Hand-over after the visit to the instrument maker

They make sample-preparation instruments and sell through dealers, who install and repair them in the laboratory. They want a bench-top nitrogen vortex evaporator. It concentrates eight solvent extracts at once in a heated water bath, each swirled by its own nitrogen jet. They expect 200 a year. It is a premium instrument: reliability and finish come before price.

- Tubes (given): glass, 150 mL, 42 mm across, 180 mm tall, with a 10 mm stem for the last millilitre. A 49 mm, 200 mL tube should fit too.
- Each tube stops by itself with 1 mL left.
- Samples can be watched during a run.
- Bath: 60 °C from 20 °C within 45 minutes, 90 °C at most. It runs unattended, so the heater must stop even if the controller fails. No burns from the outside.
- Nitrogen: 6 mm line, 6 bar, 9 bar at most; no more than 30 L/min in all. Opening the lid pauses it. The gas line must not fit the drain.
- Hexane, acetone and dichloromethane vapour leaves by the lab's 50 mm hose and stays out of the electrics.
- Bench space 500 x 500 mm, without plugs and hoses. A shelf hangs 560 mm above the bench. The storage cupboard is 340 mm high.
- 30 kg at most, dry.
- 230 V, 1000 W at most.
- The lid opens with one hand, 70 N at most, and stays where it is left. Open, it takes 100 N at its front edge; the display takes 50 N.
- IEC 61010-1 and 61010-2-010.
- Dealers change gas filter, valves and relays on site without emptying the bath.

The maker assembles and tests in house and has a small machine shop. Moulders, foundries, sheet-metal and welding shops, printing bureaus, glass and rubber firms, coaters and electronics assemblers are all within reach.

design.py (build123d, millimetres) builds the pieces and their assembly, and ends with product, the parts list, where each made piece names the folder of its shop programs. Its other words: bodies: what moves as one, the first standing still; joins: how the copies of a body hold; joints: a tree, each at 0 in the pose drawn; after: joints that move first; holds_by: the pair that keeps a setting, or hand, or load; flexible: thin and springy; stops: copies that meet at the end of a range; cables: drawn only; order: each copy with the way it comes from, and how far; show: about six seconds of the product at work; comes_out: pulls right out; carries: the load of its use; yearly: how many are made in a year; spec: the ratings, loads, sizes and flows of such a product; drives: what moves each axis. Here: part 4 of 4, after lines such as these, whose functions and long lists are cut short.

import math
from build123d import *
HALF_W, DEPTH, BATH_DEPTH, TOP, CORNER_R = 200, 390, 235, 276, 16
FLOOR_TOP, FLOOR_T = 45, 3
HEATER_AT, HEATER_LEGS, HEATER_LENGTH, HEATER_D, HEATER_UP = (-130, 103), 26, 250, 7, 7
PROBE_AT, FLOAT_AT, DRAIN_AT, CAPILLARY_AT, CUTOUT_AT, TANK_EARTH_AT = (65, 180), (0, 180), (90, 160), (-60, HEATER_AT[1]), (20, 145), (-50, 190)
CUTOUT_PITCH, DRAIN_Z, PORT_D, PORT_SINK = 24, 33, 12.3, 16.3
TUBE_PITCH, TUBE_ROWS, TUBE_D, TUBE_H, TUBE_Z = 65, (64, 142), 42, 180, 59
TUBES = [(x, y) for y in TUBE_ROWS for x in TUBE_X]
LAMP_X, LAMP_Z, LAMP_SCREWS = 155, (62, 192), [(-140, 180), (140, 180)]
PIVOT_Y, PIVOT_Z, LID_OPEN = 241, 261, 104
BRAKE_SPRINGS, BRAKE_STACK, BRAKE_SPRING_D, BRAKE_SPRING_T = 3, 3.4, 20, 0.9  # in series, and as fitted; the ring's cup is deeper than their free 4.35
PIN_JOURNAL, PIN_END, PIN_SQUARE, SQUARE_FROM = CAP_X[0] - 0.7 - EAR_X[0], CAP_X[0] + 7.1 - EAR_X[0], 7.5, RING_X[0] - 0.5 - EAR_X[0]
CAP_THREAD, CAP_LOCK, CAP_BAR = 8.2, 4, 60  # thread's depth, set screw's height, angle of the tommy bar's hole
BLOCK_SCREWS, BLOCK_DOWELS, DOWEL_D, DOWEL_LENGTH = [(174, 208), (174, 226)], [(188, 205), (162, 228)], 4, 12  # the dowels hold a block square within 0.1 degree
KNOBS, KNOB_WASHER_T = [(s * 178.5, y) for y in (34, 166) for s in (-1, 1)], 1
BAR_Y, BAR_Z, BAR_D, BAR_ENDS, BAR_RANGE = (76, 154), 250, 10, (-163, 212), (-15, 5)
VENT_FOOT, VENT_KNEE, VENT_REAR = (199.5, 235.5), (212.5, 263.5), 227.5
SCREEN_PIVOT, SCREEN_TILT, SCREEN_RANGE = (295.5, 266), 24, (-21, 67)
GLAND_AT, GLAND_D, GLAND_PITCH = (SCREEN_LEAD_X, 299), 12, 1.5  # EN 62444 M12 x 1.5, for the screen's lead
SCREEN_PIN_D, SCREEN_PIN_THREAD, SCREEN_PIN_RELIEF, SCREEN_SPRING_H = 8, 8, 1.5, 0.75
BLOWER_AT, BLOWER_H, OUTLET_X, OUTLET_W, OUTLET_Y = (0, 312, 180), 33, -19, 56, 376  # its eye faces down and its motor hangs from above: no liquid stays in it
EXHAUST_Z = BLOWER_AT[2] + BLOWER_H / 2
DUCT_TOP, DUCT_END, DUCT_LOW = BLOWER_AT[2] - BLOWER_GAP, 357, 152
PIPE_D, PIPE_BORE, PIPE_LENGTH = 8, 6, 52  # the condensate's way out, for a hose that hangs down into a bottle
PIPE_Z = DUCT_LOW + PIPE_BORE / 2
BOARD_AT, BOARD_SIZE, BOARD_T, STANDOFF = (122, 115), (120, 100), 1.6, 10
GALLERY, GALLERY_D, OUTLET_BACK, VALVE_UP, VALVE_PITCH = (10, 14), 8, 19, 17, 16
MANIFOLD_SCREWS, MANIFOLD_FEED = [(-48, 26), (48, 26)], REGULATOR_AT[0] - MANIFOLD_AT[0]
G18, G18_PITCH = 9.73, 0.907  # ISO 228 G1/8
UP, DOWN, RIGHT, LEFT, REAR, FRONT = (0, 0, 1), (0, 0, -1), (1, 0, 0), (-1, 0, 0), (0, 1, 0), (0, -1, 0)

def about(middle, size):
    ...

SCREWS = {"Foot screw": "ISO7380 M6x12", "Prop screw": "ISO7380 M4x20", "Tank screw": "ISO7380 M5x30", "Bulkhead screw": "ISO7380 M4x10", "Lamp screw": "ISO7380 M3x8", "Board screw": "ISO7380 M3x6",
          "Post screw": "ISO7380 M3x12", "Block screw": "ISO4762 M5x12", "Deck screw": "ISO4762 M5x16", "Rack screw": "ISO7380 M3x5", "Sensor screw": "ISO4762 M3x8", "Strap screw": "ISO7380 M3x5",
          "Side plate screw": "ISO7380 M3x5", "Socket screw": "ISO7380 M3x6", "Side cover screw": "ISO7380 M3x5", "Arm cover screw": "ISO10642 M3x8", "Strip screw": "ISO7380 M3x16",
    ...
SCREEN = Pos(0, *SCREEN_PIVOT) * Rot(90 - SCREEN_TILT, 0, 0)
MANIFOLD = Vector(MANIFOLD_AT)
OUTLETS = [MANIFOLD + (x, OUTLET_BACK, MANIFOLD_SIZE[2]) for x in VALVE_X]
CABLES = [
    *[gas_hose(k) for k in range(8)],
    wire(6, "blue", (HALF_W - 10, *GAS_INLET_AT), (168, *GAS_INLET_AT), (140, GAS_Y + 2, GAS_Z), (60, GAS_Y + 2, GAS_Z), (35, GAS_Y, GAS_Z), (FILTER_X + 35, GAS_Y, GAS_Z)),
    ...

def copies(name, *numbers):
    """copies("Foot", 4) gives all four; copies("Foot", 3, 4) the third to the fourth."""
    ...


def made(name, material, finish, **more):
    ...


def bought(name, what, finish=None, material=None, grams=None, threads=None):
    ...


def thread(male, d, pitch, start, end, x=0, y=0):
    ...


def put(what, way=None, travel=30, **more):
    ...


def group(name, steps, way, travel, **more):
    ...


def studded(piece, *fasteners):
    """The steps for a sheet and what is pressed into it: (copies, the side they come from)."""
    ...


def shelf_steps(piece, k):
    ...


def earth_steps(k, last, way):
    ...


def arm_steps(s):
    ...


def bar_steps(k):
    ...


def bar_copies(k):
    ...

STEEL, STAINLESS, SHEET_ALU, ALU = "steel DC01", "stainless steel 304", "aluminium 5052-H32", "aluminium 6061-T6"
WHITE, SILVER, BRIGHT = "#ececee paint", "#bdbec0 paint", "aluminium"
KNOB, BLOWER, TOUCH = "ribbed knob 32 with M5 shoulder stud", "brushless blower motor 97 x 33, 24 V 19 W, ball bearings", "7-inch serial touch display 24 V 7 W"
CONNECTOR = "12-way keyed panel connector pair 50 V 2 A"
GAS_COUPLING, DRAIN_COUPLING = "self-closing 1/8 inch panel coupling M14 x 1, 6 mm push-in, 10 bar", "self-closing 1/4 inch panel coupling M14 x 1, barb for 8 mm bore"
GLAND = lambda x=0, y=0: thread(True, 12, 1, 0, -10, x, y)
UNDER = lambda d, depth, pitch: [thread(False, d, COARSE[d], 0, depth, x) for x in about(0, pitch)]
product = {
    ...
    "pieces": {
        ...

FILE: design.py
        **made("Tank kerb", STAINLESS, "stainless steel"), **made("Tank prop", "phenolic laminate", "black plastic"), **made("Deck kerb", ALU, SILVER), **made("Deck post", ALU, "#1c1c1e aluminium"),
        **made("Tank gasket", "foam", "black rubber"),  # soft closed-cell silicone
        **made("Heater guard", STAINLESS, "stainless steel"), **made("Top shelf", STAINLESS, "stainless steel"),
        **made("Left rack end", STAINLESS, "stainless steel"), **made("Right rack end", STAINLESS, "stainless steel"), **made("Sensor shelf", STAINLESS, "stainless steel"), **made("Tube shelf", STAINLESS, "stainless steel"),
        **made("Grip mat", "silicone", "light grey plastic"), **made("Lead strap", STAINLESS, WHITE), **made("Sensor body", "PP", "dark grey plastic"), **made("Side plate", STEEL, "grey paint"), **made("Side cover", "PA12", WHITE),
        **made("Left hinge block", ALU, BRIGHT), **made("Right hinge block", ALU, BRIGHT), **made("Left arm", ALU, BRIGHT), **made("Right arm", ALU, BRIGHT),
        **made("Left arm cover", SHEET_ALU, BRIGHT), **made("Right arm cover", SHEET_ALU, BRIGHT),
        **made("Pivot pin", "stainless steel 303", "stainless steel", threads=[thread(True, 6, 1, PIN_JOURNAL + 1.5, PIN_END)]),
        **made("Friction washer", "phenolic laminate", "black plastic"), **made("Thrust ring", "stainless steel 303", "stainless steel"),
        **made("Hinge cap", ALU, "#d8141e paint", threads=[thread(False, 6, 1, 0, CAP_THREAD)]),
        **made("Lid plate", "PC", "clear"), **made("Lid strip", "PP", "#dcdde0 plastic"),
        **made("Nozzle bar", STAINLESS, "stainless steel"), **made("Bar knob", "stainless steel 303", "stainless steel"), **made("Nozzle", "stainless steel 316", "stainless steel"),
        **made("Bulkhead", STEEL, WHITE), **made("Controller board", "FR4", "green plastic"), **made("Limiter bracket", STEEL, "zinc steel"), **made("Service door", "PC V0", "#ececee plastic"),
        **made("Blower seal", "foam", "black rubber"), **made("Outlet seal", "foam", "black rubber"),  # closed-cell fluoroelastomer
        **made("Splash wall", STAINLESS, "stainless steel"), **made("Cover seal", "foam", "light grey plastic"), **made("Tongue seal", "foam", "light grey plastic"),  # soft closed-cell silicone
        **made("Hose seal", "foam", "light grey plastic"),  # the same, with a slip film on the face that rubs
        **made("Vapour trough", STAINLESS, "stainless steel"), **made("Duct floor", STAINLESS, "stainless steel"), **made("Duct roof", STAINLESS, "stainless steel"), **made("Duct side", STAINLESS, "stainless steel"),
        **made("Duct pipe", STAINLESS, "stainless steel"), **made("Vent strip", STAINLESS, WHITE), **made("Gas plate", STEEL, "zinc steel"), **made("Gas bracket", STEEL, "zinc steel"), **made("Manifold", ALU, BRIGHT),
        **made("Shell", STEEL, WHITE), **made("Service panel", STEEL, WHITE), **made("Exhaust port", "PA12", "dark grey plastic"), **made("Top cover", "ABS V0", WHITE),
        **made("Screen yoke", STEEL, "black paint"), **made("Screen case", ALU, "#1c1c1e paint"), **made("Screen washer", "phenolic laminate", "black plastic"),
        **made("Screen pivot", "stainless steel 303", "stainless steel", threads=[thread(True, 5, 0.8, -SCREEN_PIN_RELIEF, -SCREEN_PIN_THREAD)]),

        **{name: {"bought": size, "finish": "stainless steel", "material": STAINLESS} for name, size in {
            **SCREWS, "Floor nut": "ISO4035 M12x1", "Cut-out nut": "ISO4032 M3", "Earth nut": "ISO4032 M4", "Blower nut": "ISO4032 M3", "Limiter nut": "ISO4035 M10x1", "Aux nut": "ISO4035 M8x1", "Bar clip": "DIN6799 8",
            "Knob washer": "ISO7089 M5", "Blower washer": "ISO7089 M3", "Yoke nut": "ISO10511 M3", "Clip nut": "ISO4032 M3", "Block dowel": f"ISO2338 {DOWEL_D}x{DOWEL_LENGTH}"}.items()},
        **{name: {"bought": size} for name, size in {"Deck nut": "CLINCH M5", "Shell nut": "CLINCH M4", "Cover nut": "CLINCH M4", "Bracket nut": "CLINCH M4", "Bulkhead stud": "STUD M4x10", "Standoff": f"STANDOFF M3x{STANDOFF}",
                                                     "Lid magnet": "MAGNET 10x3", "Lid pad": "FOOT 8x1", "Wall stud": "STUD M4x10", "Yoke stud": "STUD M3x15", "Aux jack": "JACK 5.5x2.1",
                                                     "Band stud": "STUD M4x10", "Ear nut": "CLINCH M4", "Yoke washer": "NYLON M3", "Screen gland": f"GLAND M{GLAND_D}"}.items()},
        **{f"{name} nut": {"bought": "CLINCH M3"} for name in ("Side cover", "Panel", "Inlet", "Exhaust", "Door")},
        **{f"{name} nut": {"bought": "CLINCH M3", "finish": "stainless steel", "material": "stainless steel 316"} for name in ("Rack", "Strap", "Vent")},
        **bought("Stop pin", "grooved pin DIN 1473 2.5 x 8", "stainless steel", "stainless steel 303", 0.3),
        **bought("Cap lock", "nylon-tipped set screw M3 x 6", "stainless steel", STAINLESS, 0.3, [thread(True, 3, 0.5, 0, -6)]),
        **bought("Floor O-ring", "ORING 12x1.5", material="rubber FKM"), **bought("Bar O-ring", "ORING 7x1.5", material="rubber FKM"),
        **bought("Foot", "rubber foot 25 x 12 with steel washer, for M6", "black rubber", "rubber", 6),
        **bought("Long pane", "toughened glass 326 x 176 x 5", "clear", "glass", 717), **bought("End pane", "toughened glass 180 x 176 x 5", "clear", "glass", 396),
        **bought("Tank bed", "neutral-cure silicone sealant, as a bed", "black rubber", "silicone", 24), **bought("Corner seal", "neutral-cure silicone sealant, as a corner joint", "black rubber", "silicone", 2),
        **bought("Lid liner", "FEP protective film 0.25 from the roll, etched and self-adhesive on one side, trimmed on the plate", "clear", "FEP", 47),
        **bought("Wall bed", "neutral-cure silicone sealant, as a bead", "black rubber", "silicone", 4),
        **bought("Sample tube", "borosilicate concentrator tube 150 mL with 1 mL stem", "clear", "glass", 65),
        **bought("Optical fork", "potted optical fork 940 nm, 5 V 20 mA, with lead", "black plastic", "PPS-GF40", 8),
        **bought("Heater", "tubular immersion heater 230 V 900 W", "stainless steel", "stainless steel 316", 190, [GLAND(0, y) for y in about(0, HEATER_LEGS)]),
        **bought("Temperature probe", "Pt1000 probe M12 x 1, the heater's thermostat sensor", "stainless steel", "stainless steel 316", 22, [GLAND()]),
        **bought("Float switch", "float switch M12 x 1, 50 V 0.5 A", "stainless steel", "stainless steel 316", 25, [GLAND()]),
        **bought("Drain stub", "countersunk hollow screw M12 x 1", "stainless steel", "stainless steel 316", 6, [thread(True, 12, 1, -2.2, -9)]),
        **bought("Drain elbow", "hose elbow M12 x 1 with O-ring seat, barb for 8 mm bore", "stainless steel", "stainless steel 316", 30, [thread(False, 12, 1, -1.2, -8)]),
        **bought("Drain hose", "FKM hose 8 x 12", "black rubber", "rubber FKM", 10), **bought("Ear clip", "stepless ear clamp 12.3", "stainless steel", STAINLESS, 2),
        **bought("Thermal cut-out", "manual-reset thermal cut-out 96 C, 250 V 10 A", "black plastic", "bakelite", 6),
        **bought("Limiter", "manual-reset safety temperature limiter 120 C, 250 V 16 A, 1 m capillary", "dark grey plastic", "PBT-GF30 V0", 70, [thread(True, 10, 1, 0, 10)]),
        **bought("Limiter bulb", "bulb 4 x 70 on the limiter's capillary", "stainless steel", "stainless steel 316", 4),
        "Bulb tie": {"bought": "stainless steel cable tie 4.6 x 0.3", "finish": "stainless steel", "material": "stainless steel 316", "grams": 0.3, "flexible": True},
        **bought("Capillary gland", "capillary gland M12 x 1 with split FKM seal, grips 1 to 2 mm", "stainless steel", "stainless steel 316", 16, [GLAND()]),
        **bought("Safety relay", "safety relay in socket, coil 24 V 0.7 W with diode, two forcibly guided contacts 250 V 8 A, reinforced insulation", "light grey plastic", "PA6-GF30 V0", 70),
        **bought("Blower stud", "weld stud M3 x 12", "stainless steel", STAINLESS, 0.7, [thread(True, 3, 0.5, 0.8, 12)]),
        **bought("Cut-out stud", "weld stud M3 x 6", "stainless steel", STAINLESS, 0.4, [thread(True, 3, 0.5, 0.8, 6)]), **bought("Tank earth stud", "weld stud M4 x 8", "stainless steel", STAINLESS, 0.8, [thread(True, 4, 0.7, 0.8, 8)]),
        **bought("Clip stud", "weld stud M3 x 8", "stainless steel", STAINLESS, 0.5, [thread(True, 3, 0.5, 0.8, 8)]), **bought("Wire clip", "silicone-lined P-clip 5 for M3", "stainless steel", STAINLESS, 2),
        **bought("Earth tabs", "four-way earth tab terminal 6.3 for M4", "brass", "brass C260", 3), **bought("Earth washer", "toothed lock washer DIN 6798 A M4", "stainless steel", STAINLESS, 0.2),
        **bought("Drain coupling", DRAIN_COUPLING, "chrome", "brass CW617N", 40, [thread(True, 14, 1, 0, -11)]), **bought("Drain coupling nut", "panel nut M14 x 1", "chrome", "brass CW617N", 4, [thread(False, 14, 1, 0, 4)]),
        **bought("Gas coupling", GAS_COUPLING, "white plastic", "PVDF", 9, [thread(True, 14, 1, 0, -11)]), **bought("Gas latch", GAS_COUPLING, "#2450e0 plastic", "PVDF", 1),
        **bought("Gas coupling nut", "panel nut M14 x 1", "chrome", "brass CW617N", 4, [thread(False, 14, 1, 0, 4)]),
        **bought("Lamp", "sealed green LED panel lamp 310 x 130, 24 V 6 W", "#8ce63c plastic", "PC", 380, [{**thread(False, 3, 0.5, 0, 0), "from": [x, 0, z], "to": [x, -7.5, z]} for x, z in LAMP_SCREWS]),
        **bought("Grommet", "grommet 9 for a 12 hole", "black rubber", "rubber", 1),
        **bought("Lid switch", "flat reed switch 50 V 0.5 A", "black plastic", "PA6", 4),
        **bought("Sensor socket", CONNECTOR, "black plastic", "PBT-GF30", 10), **bought("Sensor plug", CONNECTOR, "black plastic", "PBT-GF30", 8),
        **bought("Hand knob", KNOB, "black plastic", "PA6-GF30", 15), **bought("Knob stud", KNOB, "stainless steel", STAINLESS, 6, [thread(True, 5, 0.8, -2, -18)]), **bought("Knob centre", KNOB, "#d8141e plastic", "PA6", 0.3),
        **bought("Pivot bush", "polymer sleeve bush 10 x 12 x 5", "dark grey plastic", "PA6", 0.2),
        # The lid's brake: each stack is pressed 0.95, to 780 N, and loses 9% with 0.1 of wear. Four faces at a radius of 9.3 give 29 N m x the friction coefficient:
        # 7.3 N m dry (0.25) and 4.4 wet (0.15) against the lid's 4.1; 47 N at the front edge lifts it.
        **bought("Disc spring", "disc spring DIN 2093 20 x 10.2 x 0.9", "stainless steel", "stainless spring steel 301", 1.7),  # 1.45 free
        **bought("Screen spring", "disc spring DIN 2093 B 16 x 8.2 x 0.6", "blackened steel", "spring steel", 0.7),  # 1.05 free, two in series: 385 N, and 2.5 N m on the screen from both sides
        **bought("Nozzle union", "PPS compression union for 3 mm tube, with 0.5 mm orifice", "#e6e2d8 plastic", "PPS-GF40", 1.5),
        **bought("Touch glass", TOUCH, "#101012 plastic", "glass", 38), **bought("Display", TOUCH, "#e2e2e4 plastic", "glass", 260),
        **bought("Blower case", BLOWER, "black plastic", "PBT-GF30", 140), **bought("Impeller", BLOWER, "black plastic", "PBT-GF30", 55),
        **bought("Power supply", "enclosed power supply 230 V to 24 V 4.5 A, 129 x 97 x 30", "aluminium", SHEET_ALU, 340, UNDER(3, 6, 78)),
        **bought("Heater relay", "solid-state relay 230 V 25 A, input 3-32 V", "dark grey plastic", "PBT-GF30 V0", 100),
        **bought("Mains inlet", "IEC C14 inlet with switch, fuses and filter, 250 V 10 A", "black plastic", "PA6-GF30 V0", 95),
        **bought("Gas filter", "gas filter 5 um, 10 bar, 6 mm push-in, element changed from above", "aluminium", ALU, 90, UNDER(4, 7, 36)),
        **bought("Main valve", "solenoid valve 2/2 NC, 24 V 4.5 W, 10 bar, 6 mm push-in", "dark grey plastic", "brass CW617N", 140, UNDER(4, 7, 16)),
        **bought("Regulator", "electronic pressure regulator, 10 bar in, 0-6 bar out, 24 V 3 W, 0-10 V", "light grey plastic", ALU, 270, UNDER(4, 7, 28)),
        **bought("Channel valve", "15 mm solenoid valve 2/2 NC, 24 V 2.5 W, FKM seals", "black plastic", "PPS-GF40", 38),
        **bought("Outlet fitting", "push-in fitting M5 for 3 mm hose", "chrome", "brass CW617N", 4, [thread(True, 5, 0.8, 0, -4)]),
        **bought("Feed fitting", "push-in fitting G1/8 for 6 mm hose", "chrome", "brass CW617N", 13, [thread(True, G18, G18_PITCH, 0, -5.5)]),
        **bought("Port plug", "sealing plug G1/8", "chrome", "brass CW617N", 6, [thread(True, G18, G18_PITCH, 0, -5.5)]),
        **bought("Pressure sensor", "pressure sensor 0-10 bar, 5 V, G1/8", "stainless steel", STAINLESS, 45, [thread(True, G18, G18_PITCH, 0, -5.5)]),
    },
    "bodies": {
        "frame": ["Base plate-1"],
        "lid": ["Left arm-1", "Right arm-1", "Left arm cover-1", "Right arm cover-1", "Lid magnet-1", "Lid plate-1", "Lid liner-1", "Lid strip-1", "Hose seal-1", *copies("Arm cover screw", 6), *copies("Strip screw", 3), *copies("Knob washer", 4),
                *copies("Friction washer", 4), *copies("Disc spring", 2 * BRAKE_SPRINGS), *[c for name in ("Lid pad", "Pivot pin", "Thrust ring", "Hinge cap", "Cap lock") for c in copies(name, 2)]],
        "front bar": bar_copies(1),
        "rear bar": bar_copies(2),
        **{f"knob {k}": [f"Hand knob-{k}", f"Knob stud-{k}", f"Knob centre-{k}"] for k in range(1, 5)},
        "screen": ["Screen case-1", "Touch glass-1", "Display-1", *copies("Screen washer", 2), *copies("Screen spring", 4), *copies("Screen pivot", 2)],
        "impeller": ["Impeller-1"],
        **{f"tube {k}": [f"Sample tube-{k}"] for k in range(1, 9)},
    },
    "joins": [
        # the threads of the screen pivots, blower nuts and knob screws are also set with locking compound
        ["Lower band-1", "Band flange-1", "weld"], ["Upper band-1", "Deck-1", "weld"],  # TIG stitches, in chamfers that are ground by hand, and dressed flush; drawn square
        *[[c, "Tank floor-1", "weld"] for c in (*copies("Cut-out stud", 2), *copies("Clip stud", 2), "Tank earth stud-1")],  # capacitor-discharge studs
        ["Tank kerb-1", "Tank floor-1", "weld"], ["Deck kerb-1", "Deck-1", "weld"],  # the first by laser through the floor, the second by TIG along its rear, both without a break
        *[["Tank bed-1", c, "glue"] for c in ("Tank floor-1", "Tank kerb-1", *copies("Long pane", 2), *copies("End pane", 2))], ["Tank gasket-1", "Deck-1", "glue"],
        *[[f"Corner seal-{k + 1}", pane, "glue"] for k in range(4) for pane in (f"Long pane-{k // 2 + 1}", f"End pane-{k % 2 + 1}")],
        *[[f"{side} hinge block-1", c, "glue"] for side in ("Left", "Right") for c in ("Deck-1", "Wall bed-1")],  # bedded in silicone under their screws
        *[["Wall bed-1", c, "glue"] for c in ("Deck-1", "Deck kerb-1", "Splash wall-1")], *[[c, "Deck-1", "press"] for c in copies("Block dowel", 4)],
        ["Cover seal-1", "Splash wall-1", "glue"], *[[c, "Deck-1", "glue"] for c in copies("Tongue seal", 2)], ["Hose seal-1", "Left arm-1", "glue"], ["Lid liner-1", "Lid plate-1", "glue"],
        *[[tie, c, "tie"] for tie in copies("Bulb tie", 2) for c in ("Heater-1", "Limiter bulb-1")],
        *[[f"Ear clip-{k}", "Drain hose-1", "crimp"] for k in (1, 2)], ["Drain hose-1", "Drain elbow-1", "press"], ["Drain hose-1", "Drain coupling-1", "press"],
        ["Window guard-1", "Band flange-1", "rests"],  # shut in by bands, tank floor and deck, with room to grow when warm
        ["Heater guard-1", "Tank floor-1", "rests"], ["Left rack end-1", "Heater guard-1", "rests"], ["Right rack end-1", "Heater guard-1", "rests"],
        ["Grip mat-1", "Top shelf-1", "glue"], ["Lid switch-1", "Deck-1", "glue"],  # with the tank's silicone
        ["Lid pad-1", "Left arm-1", "glue"], ["Lid pad-2", "Right arm-1", "glue"], ["Touch glass-1", "Screen case-1", "glue"],
        ["Pivot pin-1", "Left arm-1", "press"], ["Pivot pin-2", "Right arm-1", "press"], ["Pivot bush-1", "Left hinge block-1", "press"], ["Pivot bush-2", "Right hinge block-1", "press"],
        *[[f"Stop pin-{k}", f"Bar knob-{k}", "press"] for k in (1, 2)],
        *[[f"Nozzle union-{k}", f"Nozzle-{k}", "crimp"] for k in range(1, 9)],  # a nut closes the union's ferrule on the tube and can be undone
        *[[c, "Bulkhead-1", "press"] for c in copies("Deck nut", 2) + ["Bulkhead stud-1"] + copies("Standoff", 4) + copies("Ear nut", 2) + copies("Shell nut", 4)],  # self-clinching, like those in the other sheets
        *[[c, "Shell-1", "press"] for c in copies("Cover nut", 2) + copies("Panel nut", 4) + copies("Exhaust nut", 4) + copies("Door nut", 4) + ["Wall stud-1"]],
        *[[c, sheet, "press"] for sheet, pressed in {
            "Gas bracket-1": copies("Bracket nut", 2), "Service panel-1": copies("Inlet nut", 2) + ["Wall stud-2"], "Side plate-1": copies("Side cover nut", 2), "Screen yoke-1": copies("Yoke stud", 4),
            "Band flange-1": ["Band stud-1"], "Vapour trough-1": copies("Vent nut", 2), "Right rack end-1": copies("Strap nut", 2),
            "Sensor shelf-1": copies("Rack nut", 4), "Tube shelf-1": copies("Rack nut", 5, 8), "Top shelf-1": copies("Rack nut", 9, 12)}.items() for c in pressed],
        *[[c, other, "weld"] for c in copies("Duct side", 2) for other in ("Duct floor-1", "Duct roof-1")], ["Duct floor-1", "Duct roof-1", "weld"],  # TIG from outside, watertight
        *[[c, "Duct roof-1", "weld"] for c in ("Duct pipe-1", *copies("Blower stud", 2))],
        *[[c, "Splash wall-1", "weld"] for c in ("Vapour trough-1", "Duct floor-1", "Duct roof-1", *copies("Duct side", 2))], ["Blower seal-1", "Duct roof-1", "glue"],
    ],
    "joints": [
        {"name": "lid", "type": "hinge", "on": "frame", "moves": "lid", "at": [0, PIVOT_Y, PIVOT_Z], "axis": LEFT, "range": [0, LID_OPEN], "holds_by": ["Friction washer-1", "Left hinge block-1"]},
        {"name": "screen", "type": "hinge", "on": "frame", "moves": "screen", "at": [0, *SCREEN_PIVOT], "axis": LEFT, "range": SCREEN_RANGE, "holds_by": ["Screen washer-1", "Screen yoke-1"]},
        *[{"name": name, "type": "hinge", "on": "lid", "moves": name, "at": [0, y, BAR_Z], "axis": RIGHT, "range": BAR_RANGE, "holds_by": [f"Bar O-ring-{k + 1}", "Right arm-1"]}
          for k, (name, y) in enumerate(zip(("front bar", "rear bar"), BAR_Y))],
        *[{"name": f"knob {k + 1}", "type": "screw", "on": "lid", "moves": f"knob {k + 1}", "at": [x, y, TOP], "axis": UP, "pitch": 0.8, "range": [0, 3600], "comes_out": True} for k, (x, y) in enumerate(KNOBS)],
        {"name": "blower", "type": "hinge", "on": "frame", "moves": "impeller", "at": BLOWER_AT, "axis": DOWN},
        *[{"name": f"tube {k + 1}", "type": "slide", "on": "frame", "moves": f"tube {k + 1}", "at": [x, y, TUBE_Z], "axis": UP, "range": [0, 185], "after": {"lid": LID_OPEN}, "comes_out": True,
           "holds_by": "hand"} for k, (x, y) in enumerate(TUBES)],  # the grip mat holds a tube over the first 85 mm, the hand from there
    ],
    "stops": [
        {"joint": "lid", "at": 0, "between": ["Lid pad-1", "Deck-1"]}, {"joint": "lid", "at": LID_OPEN, "between": ["Left arm-1", "Left hinge block-1"]},
        *[{"joint": "screen", "at": end, "between": ["Screen case-1", "Screen yoke-1"]} for end in SCREEN_RANGE],
        *[{"joint": name, "at": end, "between": [f"Stop pin-{k + 1}", "Right arm-1"]} for k, name in enumerate(("front bar", "rear bar")) for end in BAR_RANGE],
    ],
    "drives": [{"joint": "blower", "by": ["Blower case-1", "Impeller-1"], "rated": 0.025, "peak": 0.05, "speed": 21600}],
    "carries": [{"on": ["Sensor shelf-1"], "newtons": 25}],  # eight full tubes
    "cables": CABLES,
    "order": [
        put("Base plate-1"), put(copies("Foot", 4), DOWN), put(copies("Foot screw", 4), DOWN),
        put("Power supply-1", UP), put(copies("Supply screw", 2), DOWN),
        *group("gas line", [put("Gas plate-1"), put(["Gas filter-1", "Main valve-1", "Regulator-1"], UP), put(copies("Gas screw", 6), DOWN)], UP, 60), put(copies("Gas plate screw", 2), UP),
        put(["Heater relay-1", "Safety relay-1"], UP, 100), put(copies("Relay screw", 4), UP), *earth_steps(3, "Earth screw-1", UP),
        put("Limiter bracket-1", UP), put(copies("Limiter screw", 2), UP), put("Limiter-1", FRONT, 40), put("Limiter nut-1", REAR),
        *group("gas module", [
            put("Manifold-1"), put("Port plug-1", LEFT), put("Pressure sensor-1", RIGHT), put("Feed fitting-1", DOWN), put(copies("Outlet fitting", 8), UP), put(copies("Channel valve", 8), REAR), put(copies("Valve screw", 16), REAR, 50),
            *group("gas bracket", [put("Gas bracket-1"), put(copies("Bracket nut", 2), UP)], FRONT, 40), put(copies("Manifold screw", 2), FRONT)], UP, 130),
        put(copies("Bracket screw", 2), DOWN),
        *group("lower band", [put("Band flange-1"), put("Lower band-1", UP, 60), put("Band stud-1", DOWN), *earth_steps(6, "Earth nut-5", UP), put("Drain coupling-1", RIGHT, 40), put("Drain coupling nut-1", LEFT),
                              put("Drain hose-1", LEFT), put("Ear clip-2", LEFT, 100), put("Ear clip-1", LEFT), put("Drain elbow-1", LEFT), put("Floor O-ring-6", UP)], UP, 60),

        put(copies("Tank prop", 4), UP, 60), put(copies("Prop screw", 4), UP), put(copies("Tank spacer", 4), UP, 60),
        *group("tank", [
            put("Tank floor-1"), put("Tank kerb-1", UP), put([*copies("Cut-out stud", 2), *copies("Clip stud", 2), "Tank earth stud-1"], DOWN),
            put(["Thermal cut-out-1", *copies("Wire clip", 2)], DOWN), put(copies("Cut-out nut", 2) + copies("Clip nut", 2), DOWN), *earth_steps(1, "Earth nut-1", DOWN),
            put(copies("Floor O-ring", 5), UP), put(["Capillary gland-1", "Temperature probe-1", "Float switch-1"], UP), put("Heater-1", UP), put(copies("Floor nut", 5), DOWN),
            put("Tank bed-1", in_place="poured"), put(copies("Long pane", 2) + copies("End pane", 2), UP, 190), put(copies("Corner seal", 4), in_place="poured"),
            put(copies("Deck post", 2), UP, 190), put(copies("Post screw", 2), DOWN)], UP, 160),
        put(copies("Tank screw", 4), UP, 200), put("Drain stub-1", UP, 200), put("Window guard-1", UP, 220),
        *group("bulkhead", [
            put("Bulkhead-1"), put(copies("Shell nut", 1, 2), RIGHT, 16), put(copies("Shell nut", 3, 4), LEFT, 16), put(copies("Deck nut", 2), DOWN), put(["Bulkhead stud-1", *copies("Standoff", 4), *copies("Ear nut", 2)], FRONT), put(copies("Grommet", 4), FRONT), *earth_steps(2, "Earth nut-2", REAR),
            put("Lamp-1", FRONT), put(copies("Lamp screw", 2), REAR)], UP, 220),
        put(copies("Bulkhead screw", 4), UP), put("Controller board-1", path=[[0, 15, 0], [0, 0, 170]]), put(copies("Board screw", 4), REAR),
        put("Limiter bulb-1", UP, 190), put(copies("Bulb tie", 2), in_place="tied"),
        *group("deck", [put("Deck-1"), put("Deck kerb-1", UP), put("Upper band-1", FRONT, 250), put(copies("Block dowel", 4), UP), put("Lid switch-1", DOWN, 50), put("Tank gasket-1", DOWN, 50)], UP, 60),
        put(copies("Deck post screw", 2), UP), put("Heater guard-1", UP, 200),
        *group("left hinge", [put("Left hinge block-1"), put("Pivot bush-1", LEFT)], UP, 30), *group("right hinge", [put("Right hinge block-1"), put("Pivot bush-2", RIGHT)], UP, 30),
        put(copies("Block screw", 2) + copies("Deck screw", 2), UP), put(copies("Tongue seal", 2), REAR),
        *group("side plate", studded("Side plate-1", (copies("Side cover nut", 2), UP)), RIGHT, 30), put(copies("Side plate screw", 2), RIGHT), put("Sensor socket-1", RIGHT, 40), put(copies("Socket screw", 2), RIGHT),
        *group("rack", [
            *shelf_steps("Sensor shelf-1", 0), put(copies("Optical fork", 8), DOWN), put(copies("Sensor body", 8), DOWN), put(copies("Sensor screw", 32), UP),
            put("Left rack end-1", LEFT), *group("middle shelf", shelf_steps("Tube shelf-1", 1), RIGHT, 30), *group("top shelf", [*shelf_steps("Top shelf-1", 2), put("Grip mat-1", DOWN)], RIGHT, 30),
            put(copies("Rack screw", 6), LEFT), *group("right end", studded("Right rack end-1", (copies("Strap nut", 2), RIGHT)), RIGHT, 30), put(copies("Rack screw", 7, 12), RIGHT),
            put("Lead strap-1", UP), put(copies("Strap screw", 2), LEFT)], UP, 200),
        put("Sensor plug-1", RIGHT), put("Side cover-1", RIGHT), put(copies("Side cover screw", 2), DOWN), put(copies("Sample tube", 8), UP, 190),
        *arm_steps(-1), *arm_steps(1), *bar_steps(1), *bar_steps(2), put("Wall bed-1", in_place="poured"),
        *group("duct", [put("Duct floor-1"), put("Duct roof-1", REAR, 140), put("Duct side-1", LEFT), put("Duct side-2", RIGHT), put("Duct pipe-1", REAR), put(copies("Blower stud", 2), UP),
                        put("Splash wall-1", FRONT), *group("trough", studded("Vapour trough-1", (copies("Vent nut", 2), DOWN)), FRONT, 30), put("Cover seal-1", UP, 40),
                        put("Blower seal-1", UP), put(copies("Blower nut", 2), UP), put(copies("Blower washer", 2), UP), put(["Blower case-1", "Impeller-1"], UP, 90), put(copies("Blower nut", 3, 4), UP)], UP, 140),
        put(copies("Duct screw", 2), UP), put(copies("Ear screw", 2), REAR), put("Vent strip-1", UP, 50), put(copies("Vent screw", 2), UP),
        *group("shell", [*studded("Shell-1", (copies("Cover nut", 2), DOWN), (copies("Panel nut", 4), LEFT), (copies("Exhaust nut", 4) + copies("Door nut", 4), FRONT), ("Wall stud-1", RIGHT)),
                         *earth_steps(4, "Earth nut-3", LEFT), put(["Gas coupling-1", "Gas latch-1"], RIGHT), put("Gas coupling nut-1", LEFT)], REAR, 170),
        put(copies("Shell screw", 2), UP), put(copies("Shell screw", 3, 4), LEFT), put(copies("Shell screw", 5, 6), RIGHT), put("Service door-1", REAR), put(copies("Door screw", 4), REAR),
        *group("panel", [*studded("Service panel-1", (copies("Inlet nut", 2), LEFT), ("Wall stud-2", RIGHT)), *earth_steps(5, "Earth nut-4", LEFT),
                         put("Mains inlet-1", RIGHT, 60), put(copies("Inlet screw", 2), RIGHT), put("Aux jack-1", RIGHT), put("Aux nut-1", LEFT)], RIGHT, 60), put(copies("Panel screw", 4), RIGHT),
        *group("exhaust", [put("Exhaust port-1"), put("Outlet seal-1", FRONT)], REAR, 30), put(copies("Exhaust screw", 4), REAR), put("Floor hatch-1", DOWN), put(copies("Hatch screw", 6), DOWN),
        *group("top cover", [
            put("Top cover-1"), put("Screen gland-1", DOWN),
            *group("screen", [put("Screen case-1"), put(["Touch glass-1", "Display-1"], (SCREEN * Pos(0, 0, 1)).position - SCREEN.position), put("Screen washer-1", LEFT), put("Screen washer-2", RIGHT),
                              *group("yoke", studded("Screen yoke-1", (copies("Yoke stud", 4), UP)), DOWN, 40),
                              *[put(f"Screen spring-{k}", LEFT if k % 2 else RIGHT) for k in range(1, 5)], put("Screen pivot-1", LEFT), put("Screen pivot-2", RIGHT)], UP, 40),
            put(copies("Yoke washer", 4), DOWN), put(copies("Yoke nut", 4), DOWN)], None, 0, path=[[0, 25, 0], [0, 0, 60]]),
        put(copies("Cover screw", 2), UP),
        *group("lid plate", [put("Lid plate-1"), put("Lid liner-1", DOWN), put("Lid strip-1", DOWN), put(copies("Strip screw", 3), UP)], UP, 50), put(copies("Knob washer", 4), UP),
        *[put([f"Hand knob-{k}", f"Knob stud-{k}", f"Knob centre-{k}"], UP) for k in range(1, 5)],
    ],
    "show": [
        {"move": {"lid": LID_OPEN}, "seconds": 1.2},
        {"move": {"tube 2": 120, "tube 3": 120}, "seconds": 0.7}, {"move": {"tube 2": 0, "tube 3": 0}, "seconds": 0.7},
        {"move": {"lid": 0, "screen": 20}, "seconds": 1.2},
        {"move": {"front bar": -12, "rear bar": -12, "screen": 0}, "seconds": 0.7},
        {"light": True, "move": {"blower": 2880}, "seconds": 1.8, "steady": True},
    ],
    "spec": {
        "size": [430, 483, None], "grams": 27300, "volts": 230, "watts": 1000, "hot": {"Heater-1": 105, "Tank floor-1": 90},
        "loads": [{"in": "Tank floor-1", "bar": 0.02}, {"in": "Manifold-1", "bar": 9},  # an open bath 170 deep; the highest supply pressure
                  {"joint": "lid", "newtons": 100}, {"joint": "screen", "newtons": 50}],
        "flows": [
            {"of": "nitrogen", "bar": 9, "in": tuple(MANIFOLD + (MANIFOLD_FEED, GALLERY[0], -14)), "out": tuple(OUTLETS[0] + (0, 0, 12)), "bore": 1.5},
            {"of": "air", "bar": 0.005, "in": (0, VENT_REAR - 8, 250), "out": (OUTLET_X, DEPTH + 45, EXHAUST_Z), "bore": 12},
            {"of": "water", "bar": 0.02, "in": (*DRAIN_AT, FLOOR_TOP + 2), "out": (HALF_W + 10, DRAIN_AT[1], DRAIN_Z), "bore": 5},
            {"of": "water", "bar": 0.005, "in": (0, DUCT_END - 20, DUCT_LOW + 10), "out": (0, DUCT_END + PIPE_LENGTH - 3, PIPE_Z), "bore": 5},  # condensate
        ],
    },
}
